**Kick-off: propeller shaft for a light van**

Garages need a replacement propeller shaft for an ageing light van. The original wears out, and a van without one is off the road. The shaft carries drive from the gearbox to the final drive. We expect to sell 20,000 a year.

**What it fits**
- Companion flanges to ISO 7646, 90 mm size: 47 H7 recess, 2.5 mm deep, and four M8 bolts on a 74.5 mm circle. Their faces stand 547 mm apart.
- Bolts are class 10.9 with 16 mm washers, and must go in from either side.
- Both units hang on the body in rubber mounts. In service the distance changes by up to 1 mm, and the mounts yield at about 1 kN per mm. For fitting, one unit can be pushed back 5 mm.
- The units' axes stay parallel but not in line.

**What it must do**
- Engine torque is 120 N m, first gear is 5.5 to 1, and the gearbox loses 5%. Nothing may yield at that load.
- Survive a dropped clutch, taken as twice that torque, and stay usable.
- Run steadily with up to 5 degrees between the shaft and each unit. During fitting it hangs from one bolted end, at up to 20 degrees.
- Turn at up to 3,500 rpm, balanced to ISO 1940 G16.
- When straight, keep within 50 mm of its own axis, and weigh no more than 5.5 kg.
- Live under the floor in water and road salt, from -30 to 90 °C, with no servicing.

**Cost and shop**
It should cost us no more than €50 to make. We are a maker of forged and machined driveline spares. Our furnaces take nothing longer than 300 mm, and assembly is by hand at bench presses.

## Design

**1. Loads**

First gear gives 120 × 5.5 × 0.95 = 627 N m. A dropped clutch doubles this to 1,254 N m. I design for 4,000 rpm and 6 degrees, to leave room over the 3,500 and 5 asked.

A joint bent by 5 degrees also bends the shaft, by up to 627 × tan 5° = 55 N m, reversing as it turns.

**2. Fixed length or sliding**

The distance changes by only 1 mm. A sliding spline 35 mm across would need 0.15 × 627 / 0.0175 = 5.4 kN to move at full torque, while the mounts yield at 1 kN. It would stay locked, so the length is fixed and the mounts take the movement.

**3. Which joint bends 20 degrees inside a 50 mm radius**

- A rubber disc coupling has its bolts at about 38 mm radius. Three driving bolts carry 627 / (3 × 0.038) = 5.5 kN each. On 24 x 30 mm of rubber that is 7.6 MPa, several times what rubber bears for long.
- Ball-type constant-velocity joints would fit, but each needs ground tracks, a cage and a boot. The €50 aim rules them out.
- Universal joints with a cross in needle bearings are compact and cheap.

One universal joint at 5 degrees makes its output speed swing by 0.4% either way. Parallel unit axes give equal angles, so the second joint cancels this if the ears of both tube yokes lie in one plane. They are pressed into the tube in phase, within 1 degree.

**4. Joint size**

I choose 26 mm cups spanning 72 mm. The needles are centred 26 mm from the shaft's axis, so each bearing carries 627 / (2 × 0.026) = 12.1 kN, or 24.1 kN with a dropped clutch. Its 23 needles of 2.5 x 11.8 give a static rating of 44 × (1 - 2.5/18.5) × 23 × 11.8 × 2.5 = 25.8 kN.

A 22 x 59 joint with 18 needles 9.8 long would be rated at 16 kN and see about 31 kN.

**5. Cross and yokes**

- **Cross:** case-hardened 16MnCr5. Torque prises neighbouring arms apart, so the 22 mm arms run into a 34 mm body with R3.
- **Tube yokes:** C45, tempered to 25 to 30 HRC. The highest stress, at the inner edge of the bore, is estimated at 555 MPa against a yield of about 600. Alloy steel would cost more and be harder to weld.
- **Flange yokes:** the same edge is estimated at 655 MPa, too much for C45. They are 42CrMo4 at 30 HRC, yielding at about 750. They are not welded.

Each ear is 14 mm thick with a 40 mm boss. The hub behind the flange is 54 mm across and runs into the arms with R4 and the disc with R2.

**6. Keeping the cross centred**

A cup is 0.025 mm tight in its ear, and a snap ring against the ear's inner face stops it moving outward. The ring's groove is turned on the cup, which is on a lathe anyway. Rings outside the cups would need grooves inside the bores of the forgings.

Tolerances can shift each side by 0.14 mm. Rings graded from 1.35 to 1.65 mm in steps of 0.01 take this up and leave 0.02 mm of end play.

**7. No servicing**

Each trunnion has a grease pocket, 7 mm across and 12 deep. A grooved thrust washer leads the grease to the needles. A two-lipped nitrile seal in a steel case closes the cup. There is no grease nipple.

**8. Tube and weld**

The tube is S355, 42 x 3.5 mm, bored to 36 at its ends. Shear there is 627,000 × 21 / 140,600 = 94 MPa. A solid bar at that stress would be 32 mm thick and bring the shaft to about 6 kg, over the limit.

The first whirling speed is 1.2 × 10⁸ × √(42² + 35²) / 455² = 31,700 rpm, so no centre bearing is needed.

Each tube yoke has a spigot, 0.05 mm tight in the tube, which centres the tube and backs the weld. A 2 mm bevel lets the weld go through the wall. The joined shaft is too long for the furnace, so the yokes are tempered as forgings, and the weld relies on preheating and slow cooling.

The necks end 68 and 57 mm from the joint's centre, with turned collars and grooves. The spigots are hollowed to 24 mm, but the necks stay solid nearer the ears, so balancing can be done by drilling.

**9. Flange and spanner room**

The pilot is 47 h6 and 2 mm high, so two need 4 mm of the 5 mm push-back. The holes are 8.1 mm. A hollow in the arms leaves 10 mm round each bolt's axis for 18 mm behind the disc. The flat seat reaches 8.25 mm toward the hub, enough for a 16 mm washer, which overhangs the flange's rim by 0.25 mm.

A steel shim 0.1 mm thick, coated with diamond grit, lies on the flange's face for grip. Its hole is 0.05 mm tight on the pilot, which holds it until the bolts do.

**Making the pieces at 20,000 shafts a year**

- **Yokes:** drop-forged with 5 degrees of draft, tempered, turned, milled and bored. Flange face and pilot are cut in one chucking. On the tube yokes, bores and inner ear faces are masked from paint; the flange yokes are left bare.
- **Cross:** forged, turned, drilled, case-hardened and ground.
- **Cups (160,000):** cold-extruded, recessed and grooved on a lathe, case-hardened and ground.
- **Tube:** sawn, faced, bevelled and bored.
- **Washers:** injection-moulded.
- **Seal cases:** drawn from strip. The seals are moulded into them.
- **Snap rings:** blanked and ground to grade.
- **Bought:** needle rollers to DIN 5402-3, and friction shims cut to our sizes.

**Putting it together**

1. Press both tube yokes into the tube in phase. Preheat the necks to 250 °C, weld, cool slowly, straighten and paint.
2. Load each cup with washer, needles and grease, then press in its seal.
3. Tilt a cross into a flange yoke: one trunnion goes deep into a bore, and the other swings past a notch in the opposite ear.
4. Press in two cups to a depth stop, fit the rings, and tap the cups back against them.
5. Fit the cross's free trunnions to a tube yoke in the same way. Repeat at the other end.
6. Check end play, balance, oil the bare faces, and push a friction shim onto each pilot.

**Check against the brief**

- **627 N m without yielding:** met by the tube, at 94 MPa against about 205 in shear. To be tested in the yokes, whose estimated margins are only 1.08 (tube yokes) and 1.15 (flange yokes). Both depend on hardness, so each lot of forgings is checked. The needles carry 12.1 kN of their 25.8; the cross, at the 785 MPa below, is to be tested too.
- **Dropped clutch:** to be tested. The tube's ends yield at about 1,370 N m. I expect slight permanent strain at the edge of the bores in all four yokes, with the cups keeping nearly all their grip. The needles would carry 24.1 kN of their 25.8, and the trunnion roots about 2 × 785 = 1,570 MPa. Whether their hardened case bears that without cracking must be worked out before release.
- **5 degrees steady:** weld bending is 55,000 × 21 / 70,300 = 16 MPa. Endurance is to be tested. The trunnion roots are among the tightest points, at an estimated 785 MPa against a fatigue limit of about 850.
- **20 degrees:** met; contact comes at 22.7 degrees or more in every direction.
- **3,500 rpm:** met for whirling. G16 balance is to be tested on each shaft.
- **547 mm between faces:** missed by up to 1.5 mm. With the units in line the shaft fits, at 455 + 2 × 46, and the mounts give the 0.2 mm that the two shims add. At 5 degrees it spans 455 × (1 - cos 5°) = 1.7 mm less. The shims fill 0.2 mm of that, and the mounts must give the other 1.5 mm. Fitting takes 4 mm of push-back. Before release the tube must be lengthened to suit the offset usual in the van, which we have to measure there: by 455 / cos 5° - 455 - 0.2 = 1.5 mm if it is the full 5 degrees, which would take 1.5 kN off the pull below. The model's tube is still the length that suits units in line.
- **1 mm of movement:** met by the mounts; with the 1.5 mm above, the shaft then carries up to about 2.5 kN of pull. That puts 1.25 kN on each bearing, square to the 12.1 kN from torque, and raises its load by under 1%.
- **Flange pattern:** met, with a 2 mm pilot in the 2.5 mm recess and four 8.1 mm holes on 74.5 mm. Bolts go in from either side, but the rim of an 18 mm flange nut may touch the hub's radius.
- **Flange grip:** to be tested. At 25 kN a bolt and 0.15 friction, bare faces would hold only 4 × 25 × 0.15 × 37.25 = 559 N m. At full torque they could slip until the bolts took the load, at 4.2 kN each, or 128 MPa across the thread core. Slipping to and fro can loosen them and drop the shaft, so a diamond-coated friction shim sits between each pair of faces, at some cost against the €50. It must be tested between oiled faces to grip at 0.15 × 1,254 / 559 = 0.34 or more, which holds full torque even with the bolts at half their 25 kN, but a dropped clutch only with all of it. A tightening torque that leaves 25 kN after settling has still to be worked out, and must go with each shaft.
- **50 mm radius:** met, 45 mm at the flanges.
- **5.5 kg:** met, 5.0 kg.
- **No servicing, water, salt, -30 to 90 °C:** to be tested. Salt water washes oil off the flange yokes, and rust pits would weaken them, so they need a lasting coat outside their fits, inner ear faces and flange faces. It isn't in the model yet.
- **€50:** not costed. Forgings, machining, bought parts and assembly must be priced first. Universal joints, C45 tube yokes, and identical crosses, flange yokes and bearings serve it.

design.py (build123d, millimetres) builds the pieces and their assembly, and ends with product, the parts list, where each made piece names the folder of its shop programs. Its other words: bodies: what moves as one, the first standing still; joins: how the copies of a body hold; joints: a tree, each at 0 in the pose drawn; holds_by: the pair that keeps a setting, or hand, or load; stops: copies that meet at the end of a range; order: each copy with the way it comes from, and how far; show: about six seconds of the product at work; stands: false if it is held, hung or bolted down; mounted: what a wall, door or bench holds; spins: how it spins; part_of: the larger machine; yearly: how many are made in a year; spec: the ratings, loads, sizes and flows of such a product; tolerances: datums, sizes and fits that matter, by piece.

FILE: design.py
"""Flanged propeller shaft with two needle-bearing universal joints."""
import math

from build123d import *


# Flange: the spigot half of the 90 mm pair of ISO 7646. Its 47 h6 pilot goes into the 47 H7 recess of the other half,
# and its holes take four M8 bolts of class 10.9 with washers
FLANGE_D, FLANGE_T = 90, 8
FLANGE_FACE = 46  # from the centre of the cross
FLANGE_BACK = FLANGE_FACE - FLANGE_T
BOLT_CIRCLE, BOLT_HOLE, BOLT_SINK, BOLTS, BOLT_START = 74.5, 8.1, 10, 4, 45
PILOT_D, PILOT_H = 47, 2
PILOT_TOP = FLANGE_FACE + PILOT_H
SHIM_D, SHIM_T, SHIM_HOLE = 88, 0.1, PILOT_D - 0.05  # bare faces could slip at full torque; the pilot holds the shim until the flange is bolted
CENTRE_BORE, CENTRE_CHAMFER, CENTRE_DEPTH = 37, 2, 24
HUB_D, HUB_H, HUB_CONE = 54, 4, 8
HUB_BLEND_R, HUB_FOOT_R = 4, 2  # the arms bend the hub, so it runs round into the cone and the disc; the foot clears the M8 washers
NUT_ROOM, NUT_ROOM_FROM = 20, 20  # a hollow in each flank of the arms, for a bolt head or a nut with its washer and ring spanner
EDGE = 0.6

# Tube
TUBE_D, TUBE_L = 42, 330
TUBE_WALL = 3.5
SOCKET_D, SOCKET_L, SOCKET_LEAD = 36, 18, 0.5  # each end is bored to size for its yoke
WELD_BEVEL = 2  # at 45 degrees: the weld goes through the whole wall, with the spigot as its backing
SPIGOT_D, SPIGOT_L, SPIGOT_LEAD = SOCKET_D + 0.05, 16, 2
HOLLOW_D, HOLLOW_L = 24, 20

# Forks. A yoke has its origin at the centre of the cross, its bores along Z and its body toward +X.
DRAFT, CORNER_R, RIM_R, RIDGE_R = 5, 2, 1.5, 10
FORGED_IN, FORGED_OUT = 22, 43  # inside and outside of an ear before it is machined
BOSS_D, BOSS_CHAMFER, CHAMFER_RUN_OUT = 40, 1.2, 0.3
EAR_IN, EAR_OUT, EAR_BORE, BORE_CHAMFER = 24.5, 38.5, 26, 1
SEAT_END, SEAT_R, SEAT_CHAMFER = 17.5, 2, 0.3  # the inner faces are milled so far, for the snap rings, and are not painted
NOTCH_R, NOTCH_FLAT, NOTCH_DEPTH, NOTCH_END = 10, 2, 3, -15.5  # in the tip of an ear, outside the ring's seat; lets the cross tilt in
# crown: x and the half axes of an ellipse; flank: x and half the width
TUBE_FORK = dict(crown=[(0, 60, 35), (16, 56, 35), (30, 41, 32.5), (39, 33.5, 29.5), (44, 30, 27.5)],
                 flank=[(-1, 19), (14, 20.5), (28, 23), (45, 28)], throat=33.5, bend=20)
FLANGE_FORK = dict(crown=[(0, 60, 35), (14, 54, 35), (27, 40, 33), (40, 35, 31)],
                   flank=[(-1, 18), (14, 18), (23, 18.5), (32, 27), (41, 32)], throat=30.5, bend=14)
PAD, PAD_W = [(17, 26), (17, 36), (34, 35), (42, 25)], 14  # a rib on each shoulder of a tube yoke

# Turned necks of the tube yokes: x and diameter, from the fork to the end of the tube
NECK_START, NECK_D, COLLAR_D = 43, 52, 56
LONG_WAIST = [(NECK_START, 53), (43.5, NECK_D), (55, NECK_D)]
NECK_GROOVE = [(55, 51), (57, 51), (57, 54), (58, COLLAR_D)]
COLLAR_GROOVE = [(63, 55), (63, 53), (65, 53), (65, 54), (65.5, 55)]
LONG_NECK = [*LONG_WAIST, *NECK_GROOVE, (62.5, COLLAR_D), *COLLAR_GROOVE, (67, 55), (68, 53)]
SHORT_WAIST = [(NECK_START, 53), (43.5, NECK_D), (46, NECK_D), (46, 54), (47, COLLAR_D)]
SHORT_NECK = [*SHORT_WAIST, (51, COLLAR_D), (52, 54), (52, 51), (55.5, 51), (57, 48)]

# Cross and bearings of a 26 x 72 joint
SPAN, CUP_D = 72, EAR_BORE + 0.025
MARK_D, MARK_W, MARK_DEPTH, PIP_D = 16, 1, 0.35, 1.2  # the ring and the pip on the end of a cup
CUP_L, CUP_BORE, CUP_FLOOR, CUP_CHAMFER = 19, 21, 3, 0.5
LAND_D, LAND_H = 14, 0.3  # the ground middle of the cup's floor
GROOVE_D, GROOVE_W = 24, 1.7  # takes snap rings 1.35 to 1.65 thick, in steps of 0.01, which centre the cross and set its end play
RECESS_D, RECESS_L = 23.8, 3  # in the cup's mouth, for the case of the seal
NEEDLE_D, NEEDLE_L, NEEDLES = 2.5, 11.8, 23
WASHER_D, WASHER_HOLE, WASHER_T = 20, 7, 1
CHANNEL_R, CHANNEL_DEPTH, CHANNELS = 1.5, 0.2, 4  # grease channels of the washer
RING_D, RING_T, RING_GAP, RING_LEAD, RING_GRIP = 30, 1.5, 22.8, 2, 0.3  # its free bore is RING_GRIP under the groove
CASE_D, CASE_H, CASE_T, CASE_R, CASE_HOLE = RECESS_D + 0.1, 2.8, 0.4, 0.8, 17
SEAL_WEB, LIP_T = CASE_R, 0.85
LIP_FOOT_D, LIP_AT, LIP_BAND, LIP_STRETCH = 17.9, 0.6, 0.3, 0.6  # the lip on the trunnion
DIRT_FOOT_D, DIRT_TIP_D, DIRT_BEND = 18.2, 19.6, 0.3  # the lip on the shoulder
RADIAL_PLAY, END_PLAY = 0.05, 0.02
ARM_D, SHOULDER, BODY_D, BODY_T, BODY_R = 22, 16, 34, 24, 10
CROTCH_R = 3  # the torque prises neighbouring arms apart, so each runs round into the body
TRUNNION_CHAMFER, ROOT_R = 0.5, 1.2
POCKET_D, POCKET_L = 7, 12  # holds the grease for life, and ends short of the trunnion's root
TRUNNION_D = CUP_BORE - 2 * NEEDLE_D - RADIAL_PLAY
CUP_MOUTH = SPAN / 2 - CUP_L
GROOVE_TOP = EAR_IN - CUP_MOUTH - RING_T + GROOVE_W
WASHER_AT = SPAN / 2 - CUP_FLOOR - WASHER_T
TRUNNION_END = WASHER_AT - END_PLAY / 2

TORQUE, RPM = 627, 4000  # N m: a light van's 120 at the engine, times 5.5 in first gear, less 5 %; for steady running at up to 6 degrees
AXIS_Z = FLANGE_D / 2
CENTRES = LONG_NECK[-1][0] + TUBE_L + SHORT_NECK[-1][0]
BOLT_RING = PolarLocations(BOLT_CIRCLE / 2, BOLTS, BOLT_START).local_locations
UP = (Align.CENTER, Align.CENTER, Align.MIN)


def drill_point(d, angle=140):
    return d / 2 / math.tan(math.radians(angle / 2))


def turned(profile, axis=Axis.X):
    """A round body from points (place along the axis, diameter)."""
    with BuildPart() as body:
        with BuildSketch(Plane.XZ):
            Polygon([(x, d / 2) if axis == Axis.X else (d / 2, x) for x, d in profile], align=None)
        revolve(axis=axis)
    return body.part


def make_fork(crown, flank, throat, bend):
    """Two ears with their bosses, as forged between dies that part at Y = 0."""
    reach = 35
    flare = reach * math.tan(math.radians(DRAFT))
    with BuildPart() as fork:
        for x, across, along in crown:
            with BuildSketch(Plane.YZ.offset(x)):
                Ellipse(across, along)
        loft()
        with BuildSketch():
            with BuildLine():
                sides = [Spline([(x, side * y) for x, y in flank]) for side in (1, -1)]
                for end in (0, 1):
                    Line(sides[0] @ end, sides[1] @ end)
            make_face()
        extrude(amount=FORGED_OUT, both=True, mode=Mode.INTERSECT)
        fillet(fork.edges().filter_by(lambda e: e.bounding_box().size.X > throat / 2), CORNER_R)
        Cylinder(BOSS_D / 2, 2 * FORGED_OUT)
        fillet(fork.edges(Select.NEW), CORNER_R)
        with BuildPart(mode=Mode.SUBTRACT) as gap:
            with BuildSketch(Plane.XZ.offset(-reach)), Locations((throat + flare, 0)):
                RectangleRounded(3 * throat, 2 * (FORGED_IN + flare), bend + flare, align=(Align.MAX, Align.CENTER))
            extrude(amount=reach, taper=DRAFT)
            mirror(about=Plane.XZ)
            fillet(gap.edges().filter_by_position(Axis.Y, -1, 1), RIDGE_R)
        fillet(fork.edges(Select.NEW), RIM_R)
    return fork.part


def make_tube_fork():
    with BuildPart() as pad:
        with BuildSketch(Plane.XZ):
            Polygon(PAD, align=None)
        extrude(amount=PAD_W / 2, both=True, taper=2 * DRAFT)
        fillet(pad.edges().filter_by(lambda e: abs(e.center().Y) > 1 and e.center().Z > PAD[0][1] + 2), RIM_R)
    with BuildPart() as fork:
        add(make_fork(**TUBE_FORK))
        add([pad.part, pad.part.rotate(Axis.X, 180)])
    return fork.part


def make_ear_cuts():
    """What the mill takes from a fork: the inner faces, their notches, the faces of the bosses and the bores."""
    with BuildPart() as cuts:
        with BuildSketch(Plane.XZ), Locations((SEAT_END, 0)):
            RectangleRounded(BOSS_D + 5, 2 * EAR_IN, SEAT_R, align=(Align.MAX, Align.CENTER))
        extrude(amount=BOSS_D, both=True)
        with BuildSketch(Plane.YZ.offset(NOTCH_END)):
            RectangleRounded(NOTCH_FLAT + 2 * NOTCH_R, 2 * (EAR_IN + NOTCH_DEPTH), NOTCH_R)
        notch = extrude(amount=-BOSS_D / 2, mode=Mode.PRIVATE)
        add(notch.fillet(SEAT_R, notch.edges().group_by(Axis.X)[-1]))
        past = CHAMFER_RUN_OUT
        face = [(0, 0), (0, EAR_BORE), (EAR_IN - past, EAR_BORE + 2 * (SEAT_CHAMFER + past)), (EAR_IN + SEAT_CHAMFER, EAR_BORE),
                (EAR_OUT - BORE_CHAMFER, EAR_BORE), (EAR_OUT, EAR_BORE + 2 * BORE_CHAMFER),
                (EAR_OUT, BOSS_D - 2 * BOSS_CHAMFER), (EAR_OUT - BOSS_CHAMFER - past, BOSS_D + 2 * past),
                (FORGED_OUT + 1, BOSS_D + 2 * past), (FORGED_OUT + 1, 0)]
        add([turned(face, Axis.Z).rotate(Axis.X, angle) for angle in (0, 180)])
    return cuts.part


def spigot(neck):
    """The tube sits on this, against the end of the neck."""
    start = neck[-1][0]
    end = start + SPIGOT_L
    return [(start, SPIGOT_D), (end - SPIGOT_LEAD, SPIGOT_D), (end, SPIGOT_D - SPIGOT_LEAD)]


def make_tube_yoke(neck):
    end = spigot(neck)[-1][0]
    hollow = [(end, HOLLOW_D), (end - HOLLOW_L, HOLLOW_D), (end - HOLLOW_L - drill_point(HOLLOW_D), 0)]
    with BuildPart() as yoke:
        add(make_tube_fork())
        split(bisect_by=Plane.YZ.offset(NECK_START), keep=Keep.BOTTOM)
        add(turned([(NECK_START, 0), *neck, *spigot(neck), *hollow]))
        add(make_ear_cuts(), mode=Mode.SUBTRACT)
    return yoke.part


def make_long_tube_yoke():
    return make_tube_yoke(LONG_NECK)


def make_short_tube_yoke():
    return make_tube_yoke(SHORT_NECK)


def flange_rim():
    """From the pilot over the face to the back of the rim."""
    return [(PILOT_TOP, PILOT_D - 2 * EDGE), (PILOT_TOP - EDGE, PILOT_D), (FLANGE_FACE, PILOT_D), (FLANGE_FACE, FLANGE_D - 2 * EDGE),
            (FLANGE_FACE - EDGE, FLANGE_D), (FLANGE_BACK + EDGE, FLANGE_D), (FLANGE_BACK, FLANGE_D - 2 * EDGE)]


def flange_hub():
    """From the arms down to the hub, and along it to the back of the flange."""
    return [(FLANGE_BACK - HUB_H - HUB_CONE, HUB_D + 2 * HUB_CONE), (FLANGE_BACK - HUB_H, HUB_D), (FLANGE_BACK, HUB_D)]


def make_flange_fork():
    with BuildPart() as room:
        Cylinder(NUT_ROOM / 2, FLANGE_BACK - HUB_H - NUT_ROOM_FROM, align=UP)
        with Locations((0, 0, 0), (0, 0, FLANGE_BACK - HUB_H - NUT_ROOM_FROM)):
            Sphere(NUT_ROOM / 2)
    with BuildPart() as fork:
        add(make_fork(**FLANGE_FORK))
        with Locations(Plane.YZ.offset(NUT_ROOM_FROM)), Locations(BOLT_RING):
            add(room.part, mode=Mode.SUBTRACT)
    return fork.part


def make_flange_yoke():
    with BuildPart() as yoke:
        add(make_flange_fork())
        add(turned([(PILOT_TOP, 0), *flange_rim(), (FLANGE_BACK - HUB_FOOT_R, HUB_D + 2 * HUB_FOOT_R), (FLANGE_BACK - HUB_FOOT_R, 0)]))
        with BuildSketch(Plane.XZ) as waist:
            Polygon([(x, d / 2) for x, d in [(flange_hub()[0][0], FLANGE_D), *flange_hub(), (FLANGE_BACK, FLANGE_D)]], align=None)
            for corner, radius in zip(waist.vertices().group_by(Axis.Y)[0].sort_by(Axis.X), (HUB_BLEND_R, HUB_FOOT_R)):
                fillet(waist.vertices().sort_by_distance(corner)[0], radius)
        revolve(axis=Axis.X, mode=Mode.SUBTRACT)
        with Locations(Plane.YZ.offset(PILOT_TOP)):
            CounterSinkHole(CENTRE_BORE / 2, CENTRE_BORE / 2 + CENTRE_CHAMFER, CENTRE_DEPTH, 90)
        with Locations(Plane.YZ.offset(FLANGE_FACE), -Plane.YZ.offset(FLANGE_BACK)), Locations(BOLT_RING):
            CounterSinkHole(BOLT_HOLE / 2, BOLT_SINK / 2, FLANGE_T, 90)
        add(make_ear_cuts(), mode=Mode.SUBTRACT)
    return yoke.part


def tube_socket():
    """From the end of the tube inward; a gentle cone runs out into the drawn bore."""
    return [(0, SOCKET_D + 2 * SOCKET_LEAD), (SOCKET_LEAD, SOCKET_D), (SOCKET_L, SOCKET_D), (SOCKET_L + 2, TUBE_D - 2 * TUBE_WALL)]


def make_tube():
    end = [(WELD_BEVEL, TUBE_D), (0, TUBE_D - 2 * WELD_BEVEL), *tube_socket()]
    with BuildPart() as tube:
        add(turned([*end, *[(TUBE_L - x, d) for x, d in reversed(end)]]))
    return tube.part


def make_cross_body(reach):
    """A rounded disc with four round arms, as forged between dies that part at X = 0."""
    with BuildPart() as body:
        Cylinder(BODY_D / 2, BODY_T, rotation=(45, 90, 0))
        fillet(body.edges().filter_by(GeomType.CIRCLE), BODY_R)
        for angle in (0, 90):
            Cylinder(ARM_D / 2, 2 * reach, rotation=(angle, 0, 0))
            fillet(body.edges(Select.NEW), CROTCH_R)
    return body.part


def make_cross():
    r, floor = TRUNNION_D / 2, TRUNNION_END - POCKET_L
    with BuildPart() as trunnion:
        with BuildSketch(Plane.XZ):
            with BuildLine():
                RadiusArc((r + ROOT_R, SHOULDER), (r, SHOULDER + ROOT_R), ROOT_R)
                Polyline((r, SHOULDER + ROOT_R), (r, TRUNNION_END - TRUNNION_CHAMFER), (r - TRUNNION_CHAMFER, TRUNNION_END),
                         (0, TRUNNION_END), (0, SHOULDER), (r + ROOT_R, SHOULDER))
            make_face()
        revolve()
    pocket = turned([(TRUNNION_END, 0), (TRUNNION_END, POCKET_D), (floor, POCKET_D), (floor - drill_point(POCKET_D), 0)], Axis.Z)
    with BuildPart() as cross:
        add(make_cross_body(SHOULDER))
        with Locations([Rot(angle, 0, 0) for angle in (0, 90, 180, 270)]):
            add(trunnion.part)
            add(pocket, mode=Mode.SUBTRACT)
    return cross.part


def cup_end():
    """The closed end of a cup, from its ring to the axis."""
    return [(CUP_L, MARK_D + MARK_W), (CUP_L - MARK_DEPTH, MARK_D), (CUP_L, MARK_D - MARK_W), (CUP_L, PIP_D), (CUP_L - MARK_DEPTH, 0)]


def cup_floor(stock=0):
    """A land for the thrust washer, and round it a relief in which the race runs out."""
    land = CUP_L - CUP_FLOOR
    return [(land - stock, 0), (land - stock, LAND_D - 4 * stock), (land + LAND_H, LAND_D + 4 * LAND_H),
            (land + LAND_H, CUP_BORE - 2 * LAND_H), (land + stock, CUP_BORE - 2 * stock)]


def make_cup():
    """The outer race; its mouth is at Z = 0."""
    recess = [(RECESS_L, CUP_BORE), (RECESS_L, RECESS_D), (0, RECESS_D)]
    groove = [(GROOVE_TOP - GROOVE_W, CUP_D), (GROOVE_TOP - GROOVE_W, GROOVE_D), (GROOVE_TOP, GROOVE_D), (GROOVE_TOP, CUP_D)]
    with BuildPart() as cup:
        add(turned([*cup_floor(), *recess, (0, CUP_D - CUP_CHAMFER), (CUP_CHAMFER, CUP_D), *groove,
                    (CUP_L - CUP_CHAMFER, CUP_D), (CUP_L, CUP_D - 2 * CUP_CHAMFER), *cup_end()], Axis.Z))
    return cup.part


def make_needle():
    with BuildPart() as needle:
        Cylinder(NEEDLE_D / 2, NEEDLE_L, align=UP)
    return needle.part


def make_thrust_washer():
    """Channels on both faces, so that it works either way up."""
    with BuildPart() as washer:
        Cylinder(WASHER_D / 2, WASHER_T, align=UP)
        Hole(WASHER_HOLE / 2)
        for z, start in ((CHANNEL_DEPTH - CHANNEL_R, 0), (WASHER_T - CHANNEL_DEPTH + CHANNEL_R, 180 / CHANNELS)):
            with Locations((0, 0, z)), PolarLocations(WASHER_D / 3, CHANNELS, start):
                Cylinder(CHANNEL_R, WASHER_D / 2, rotation=(0, 90, 90), mode=Mode.SUBTRACT)
    return washer.part


def make_seal_case():
    """A drawn ring that is pressed into the cup, whose mouth is at Z = 0. Its floor carries the rubber and keeps the needles off it."""
    with BuildPart() as case, Locations((0, 0, RECESS_L - CASE_H)):
        Cylinder(CASE_D / 2, CASE_H, align=UP)
        fillet(case.edges().sort_by(Axis.Z)[-1], CASE_R + CASE_T)
        offset(amount=-CASE_T, openings=case.faces().sort_by(Axis.Z)[0])
        Hole(CASE_HOLE / 2)
    return case.part


def make_seal():
    """Two thin lips, bonded into the case: one is stretched over the trunnion, the other bends outward on its shoulder and keeps dirt off."""
    floor, shaft, tip = RECESS_L - CASE_T, TRUNNION_D - LIP_STRETCH, SHOULDER - CUP_MOUTH - DIRT_BEND
    web, wall = floor - SEAL_WEB, CASE_D - 2 * CASE_T
    lip = [(floor, CASE_HOLE), (LIP_AT + LIP_BAND, shaft), (LIP_AT, shaft), (LIP_AT, shaft + 2 * LIP_T), (web, LIP_FOOT_D)]
    dirt_lip = [(web, DIRT_FOOT_D), (tip, DIRT_TIP_D), (tip, DIRT_TIP_D + 2 * LIP_T), (web, DIRT_FOOT_D + 2 * LIP_T)]
    with BuildPart() as seal:
        with BuildSketch(Plane.XZ):
            with BuildLine():
                Polyline([(d / 2, z) for z, d in [(floor, wall - 2 * CASE_R), *lip, *dirt_lip, (web, wall)]])
                RadiusArc((wall / 2, web), (wall / 2 - CASE_R, floor), -CASE_R)
            make_face()
        revolve()
    return seal.part


def make_snap_ring():
    """A C that opens toward -Y and springs over the groove of a cup."""
    bore = GROOVE_D - RING_GRIP
    tips = math.sqrt(bore**2 - RING_GAP**2) / 2
    with BuildPart() as ring:
        with BuildSketch() as outline:
            Circle(RING_D / 2)
            Circle(bore / 2, mode=Mode.SUBTRACT)
            Rectangle(RING_GAP, RING_D, align=(Align.CENTER, Align.MAX), mode=Mode.SUBTRACT)
            with Locations((0, -tips - RING_LEAD)):
                Rectangle(RING_D, RING_D, align=(Align.CENTER, Align.MAX), mode=Mode.SUBTRACT)
            fillet(outline.vertices().group_by(Axis.Y)[0], 0.8)
        extrude(amount=RING_T)
    return ring.part


def make_friction_shim():
    """Foil with diamond grit on both faces, which lies on the face of a flange yoke; its holes are wide enough to clear the bolts."""
    with BuildPart() as shim:
        Cylinder(SHIM_D / 2, SHIM_T, align=UP)
        Hole(SHIM_HOLE / 2)
        with Locations(BOLT_RING):
            Hole(BOLT_SINK / 2)
    return shim.part


# Where the yokes stand, from the front end to the rear, and the two bearings of each
FRONT, REAR = Pos(-CENTRES / 2, 0, AXIS_Z), Pos(CENTRES / 2, 0, AXIS_Z)
YOKES = {"Flange yoke-1": FRONT * Rot(90, 0, 180), "Long tube yoke-1": FRONT,
         "Short tube yoke-1": REAR * Rot(0, 0, 180), "Flange yoke-2": REAR * Rot(90, 0, 0)}
SEATS = [yoke * Rot(angle, 0, 0) for yoke in YOKES.values() for angle in (0, 180)]
ROW = PolarLocations((CUP_BORE + TRUNNION_D) / 4, NEEDLES).local_locations


def spot(place, *point):
    return list((place * Pos(*point)).position)


def way(place, *move):
    return list((place * Pos(*move)).position - place.position)


def needles(n):
    return [f"Needle roller-{(n - 1) * NEEDLES + k + 1}" for k in range(NEEDLES)]


def bearings(yoke):
    first = 2 * list(YOKES).index(yoke) + 1
    return first, first + 1


def with_bearings(yoke):
    parts = ("Bearing cup", "Thrust washer", "Seal case", "Seal", "Snap ring")
    return [yoke] + [copy for n in bearings(yoke) for copy in [f"{part}-{n}" for part in parts] + needles(n)]

def fit_cross(what, yoke):
    """One trunnion goes deep into its bore, the other swings in over the notch, and the cross drops to the middle.
    Two loaded cups, each with 1 g of NLGI 2 grease, are pressed in to a depth stop, get their rings and are tapped back against them."""
    place = YOKES[yoke]
    shift, swing = 0.1, 22.5  # the swing about the bore's edge is given as a screw move that hardly advances
    steps = [{"put": [what], "turn": {"at": spot(place, 105, 0, 9), "axis": way(place, 0, 1, 0), "angle": 5.5},
              "lead": shift * 360 / swing, "at": spot(place, -10, 0, 31),
              "path": [way(place, 0, shift, 0), *[way(place, x, 0, z) for x, z in ((-0.5, -2.7), (-5.1, -1.7), (-4.4, -10), (-40, -21))]]}]
    for n in bearings(yoke):
        seat, row = SEATS[n - 1], needles(n)
        loads = [[f"Thrust washer-{n}"], row[:-1:2], row[1::2], row[-1:], [f"@seal {n}"]]
        steps += [{"group": f"seal {n}", "steps": [{"put": [f"Seal case-{n}"]}, {"put": [f"Seal-{n}"], "from": way(seat, 0, 0, -1), "travel": CUP_L}]},
                  {"group": f"bearing {n}", "steps": [{"put": [f"Bearing cup-{n}"]}] + [{"put": load, "from": way(seat, 0, 0, -1), "travel": CUP_L} for load in loads]},
                  {"put": [f"@bearing {n}"], "from": way(seat, 0, 0, 1), "travel": 25},
                  {"put": [f"Snap ring-{n}"], "from": way(seat, 0, 1, 0), "travel": 50}]
    return steps


def running(turn, bend=18):
    """The angles of the four pivots when both flanges lean alike, further than in steady running, and the tube has turned so far."""
    t, b = math.radians(turn), math.radians(bend)
    tube = math.degrees(math.atan(math.tan(b) * math.cos(t)))
    flange = math.degrees(math.asin(math.sin(b) * math.sin(t)))
    return {"spin": turn, "front tube pivot": tube, "front flange pivot": flange, "rear tube pivot": tube, "rear flange pivot": flange}


# With the other pivot of its cross straight, each swings until an ear meets the other yoke; a joint bends FLANGE_SWING or more any way
FLANGE_SWING, TUBE_SWING = 22.7, 28.9

PIVOTS = [("front tube pivot", "shaft", "front cross", FRONT, [0, 0, 1], TUBE_SWING, ["Seal-3", "Cross-1"]),
          ("front flange pivot", "front cross", "front flange", FRONT, [0, 1, 0], FLANGE_SWING, ["Seal-1", "Cross-1"]),
          ("rear tube pivot", "shaft", "rear cross", REAR, [0, 0, 1], TUBE_SWING, ["Seal-5", "Cross-2"]),
          ("rear flange pivot", "rear cross", "rear flange", REAR, [0, 1, 0], FLANGE_SWING, ["Seal-7", "Cross-2"])]


def yoke_limits(face, register, fit, holes=()):
    """A yoke seats on a face and a register, each (x, diameter); its bores and inner faces centre the cross on that register."""
    datums = [[x, d / 2, 0] for x, d in (face, register)]
    bores = [{"at": [EAR_BORE / 2, 0, side * (EAR_IN + EAR_OUT) / 2], "size": "JS6", "position": 0.04} for side in (1, -1)]
    seats = [{"at": [0, (EAR_BORE + RING_D) / 4, side * EAR_IN], "place": 0.02} for side in (1, -1)]
    return {"datums": datums, "features": [{"at": datums[1], "size": fit}, *bores, *seats, *holes]}


if __name__ == "__main__":
    flange_yoke, cross, cup, needle = make_flange_yoke(), make_cross(), make_cup(), make_needle()
    washer, case, seal, ring = make_thrust_washer(), make_seal_case(), make_seal(), make_snap_ring()
    shim = make_friction_shim()
    assembly = Compound(children=[
        FRONT * Pos(LONG_NECK[-1][0], 0, 0) * make_tube(),  # Tube-1
        YOKES["Long tube yoke-1"] * make_long_tube_yoke(),  # Long tube yoke-1
        YOKES["Short tube yoke-1"] * make_short_tube_yoke(),  # Short tube yoke-1
        YOKES["Flange yoke-1"] * flange_yoke,  # Flange yoke-1
        YOKES["Flange yoke-2"] * flange_yoke,  # Flange yoke-2
        FRONT * cross,  # Cross-1
        REAR * cross,  # Cross-2
        *[seat * Pos(0, 0, CUP_MOUTH) * cup for seat in SEATS],  # Bearing cup
        *[seat * Pos(0, 0, WASHER_AT) * washer for seat in SEATS],  # Thrust washer
        *[seat * Pos(0, 0, (CUP_MOUTH + RECESS_L + WASHER_AT - NEEDLE_L) / 2) * place * needle for seat in SEATS for place in ROW],  # Needle roller
        *[seat * Pos(0, 0, CUP_MOUTH) * case for seat in SEATS],  # Seal case
        *[seat * Pos(0, 0, CUP_MOUTH) * seal for seat in SEATS],  # Seal
        *[seat * Pos(0, 0, EAR_IN - RING_T) * ring for seat in SEATS],  # Snap ring
        *[YOKES[f"Flange yoke-{n}"] * Pos(FLANGE_FACE, 0, 0) * Rot(0, 90, 0) * shim for n in (1, 2)],  # Friction shim
    ])

product = {
    "name": "Propeller shaft with two universal joints",
    "yearly": 20000,
    "part_of": "van driveline",  # the length is fixed: it links two units that hang on the body in rubber mounts, not a sprung axle
    "stands": False,
    "mounted": ["Flange yoke-1", "Flange yoke-2"],
    "pieces": {
        "Tube": {"folder": "tube", "material": "structural steel S355", "finish": "black paint"},
        # The forgings of the tube yokes are quenched and tempered to 25 to 30 HRC before they are cut, so they come to the lathe as treated stock
        "Long tube yoke": {"folder": "long_tube_yoke", "material": "steel C45", "finish": "black paint"},
        "Short tube yoke": {"folder": "short_tube_yoke", "material": "steel C45", "finish": "black paint"},
        # The forging is quenched and tempered to 30 HRC before it is cut, so it comes to the lathe as treated stock
        "Flange yoke": {"folder": "flange_yoke", "material": "alloy steel 42CrMo4", "finish": "#5c5a58 steel"},
        "Cross": {"folder": "cross", "material": "case-hardening steel 16MnCr5", "finish": "blackened steel"},  # phosphated, with bare trunnions
        "Bearing cup": {"folder": "cup", "material": "case-hardening steel 16MnCr5", "finish": "#77726c steel"},
        "Thrust washer": {"folder": "thrust_washer", "material": "PA6-GF30", "finish": "black plastic"},
        "Seal case": {"folder": "seal_case", "material": "steel DC01", "finish": "blackened steel"},
        "Seal": {"folder": "seal", "material": "rubber NBR", "finish": "black rubber"},
        "Snap ring": {"folder": "snap_ring", "material": "spring steel", "finish": "blackened steel"},
        "Needle roller": {"bought": "needle roller DIN 5402-3 2.5 x 11.8, hardened and ground", "material": "bearing steel 100Cr6", "finish": "steel"},
        "Friction shim": {"bought": "friction shim 88 x 0.1, nickel-plated with diamond grit, hole 46.95 +/- 0.02, four 10 mm holes on 74.5", "material": "spring steel", "finish": "steel"},
    },
    "bodies": {  # needles and washers go with their cups, though the needles roll and the washers float in grease, which is not drawn
        "shaft": ["Tube-1", *with_bearings("Long tube yoke-1"), *with_bearings("Short tube yoke-1")],
        "front cross": ["Cross-1"],
        "front flange": [*with_bearings("Flange yoke-1"), "Friction shim-1"],
        "rear cross": ["Cross-2"],
        "rear flange": [*with_bearings("Flange yoke-2"), "Friction shim-2"],
    },
    "joins": [
        *[[yoke, "Tube-1", how] for yoke in ("Long tube yoke-1", "Short tube yoke-1") for how in ("press", "weld")],  # MIG all round, filling the bevel, with the necks preheated to 250 C and cooled slowly; beads not drawn
        *[[f"Bearing cup-{n}", yoke, "press"] for yoke in YOKES for n in bearings(yoke)],
        *[[f"Friction shim-{n}", f"Flange yoke-{n}", "press"] for n in (1, 2)],  # by hand; in the van the flange bolts clamp it
        *[[f"Seal-{n + 1}", f"Seal case-{n + 1}", "overmould"] for n in range(len(SEATS))],
        *[[f"{part}-{n + 1}", f"Bearing cup-{n + 1}", how] for n in range(len(SEATS)) for part, how in (("Seal case", "press"), ("Snap ring", "snap"))],
    ],
    # In the van, the two units set these angles, small and alike; off it, nothing but the drag of the seals steadies a flange
    "joints": [{"name": name, "type": "hinge", "on": on, "moves": moves, "at": spot(at, 0, 0, 0), "axis": axis, "range": [-swing, swing], "holds_by": drag}
               for name, on, moves, at, axis, swing, drag in PIVOTS],
    "spins": {"axis": [1, 0, 0], "at": [0, 0, AXIS_Z]},  # not freely: the gearbox turns it, in the van's bearings
    "stops": [{"joint": name, "at": side * swing, "between": list(YOKES)[:2] if at is FRONT else list(YOKES)[2:]}
              for name, _, _, at, _, swing, _ in PIVOTS for side in (1, -1)],
    "spec": {"size": [CENTRES + 2 * PILOT_TOP, FLANGE_D, FLANGE_D], "grams": 5000, "rpm": RPM, "use": "vehicle, outdoor", "celsius": [-30, 90],
             "mates": [[yoke, f"PCD {BOLT_CIRCLE}"] for yoke in ("Flange yoke-1", "Flange yoke-2")],
             "loads": [{"joint": "spin", "newton_metres": TORQUE}]},  # it goes in at one flange and out at the other
    "tolerances": {
        **{name: yoke_limits((neck[-1][0], TUBE_D - 2 * WELD_BEVEL - SOCKET_LEAD), (neck[-1][0] + SPIGOT_L / 2, SPIGOT_D), "js7")
           for name, neck in (("Long tube yoke", LONG_NECK), ("Short tube yoke", SHORT_NECK))},
        "Flange yoke": yoke_limits((FLANGE_FACE, BOLT_CIRCLE), (FLANGE_FACE + EDGE, PILOT_D), "h6",
                                   [{"at": [FLANGE_BACK + FLANGE_T / 2, hole.position.X, hole.position.Y], "size": "H12", "position": 0.1} for hole in BOLT_RING]),
        "Tube": {"features": [{"at": [x, SOCKET_D / 2, 0], "size": "JS7"} for x in (SOCKET_L / 2, TUBE_L - SOCKET_L / 2)]},
        # Ear, groove, washer and trunnion end stray by 0.14 a side in all, which the grades of the rings take up
        "Cross": {"features": [{"at": spot(Rot(angle, 0, 0), *at), **limit} for angle in (0, 90, 180, 270)
                               for at, limit in (((TRUNNION_D / 2, 0, EAR_IN), {"size": "js5"}), ((POCKET_D, 0, TRUNNION_END), {"place": 0.02}))]},
        "Bearing cup": {"datums": [[0, 0, CUP_L - CUP_FLOOR], [CUP_D / 2, 0, CUP_L / 2]],
                        "features": [*[{"at": [d / 2, 0, CUP_L / 2], "size": fit} for d, fit in ((CUP_D, "js5"), (CUP_BORE, "JS6"))],
                                     {"at": [(GROOVE_D + CUP_D) / 4, 0, GROOVE_TOP - GROOVE_W], "place": 0.05}]},
        "Thrust washer": {"features": [{"at": [WASHER_D / 3, 0, WASHER_T], "place": 0.05}]},
        "Seal case": {"features": [{"at": [CASE_D / 2, 0, RECESS_L / 3], "size": [-0.03, 0.03]}]},
    },
    # The welded tube is straightened to 0.13 of run-out at the welds and 0.25 at its middle. The finished shaft is balanced to ISO 1940 G16,
    # by drilling the solid necks of the tube yokes where the machine finds them heavy; neither has a step
    "order": [
        {"put": ["Tube-1"]},
        {"put": ["Long tube yoke-1"], "from": [-1, 0, 0], "travel": 30},
        {"put": ["Short tube yoke-1"], "from": [1, 0, 0], "travel": 30},
        {"group": "front joint", "steps": [{"put": ["Flange yoke-1"]}, *fit_cross("Cross-1", "Flange yoke-1")]},
        *fit_cross("@front joint", "Long tube yoke-1"),
        {"group": "rear joint", "steps": [{"put": ["Flange yoke-2"]}, *fit_cross("Cross-2", "Flange yoke-2")]},
        *fit_cross("@rear joint", "Short tube yoke-1"),
        {"put": ["Friction shim-1"], "from": [-1, 0, 0], "travel": 20},
        {"put": ["Friction shim-2"], "from": [1, 0, 0], "travel": 20},
    ],
    "show": [{"move": running(0), "seconds": 1},
             *[{"move": running(turn), "seconds": 0.17, "steady": True} for turn in range(30, 721, 30)],
             {"move": running(720, 0), "seconds": 1}],
}
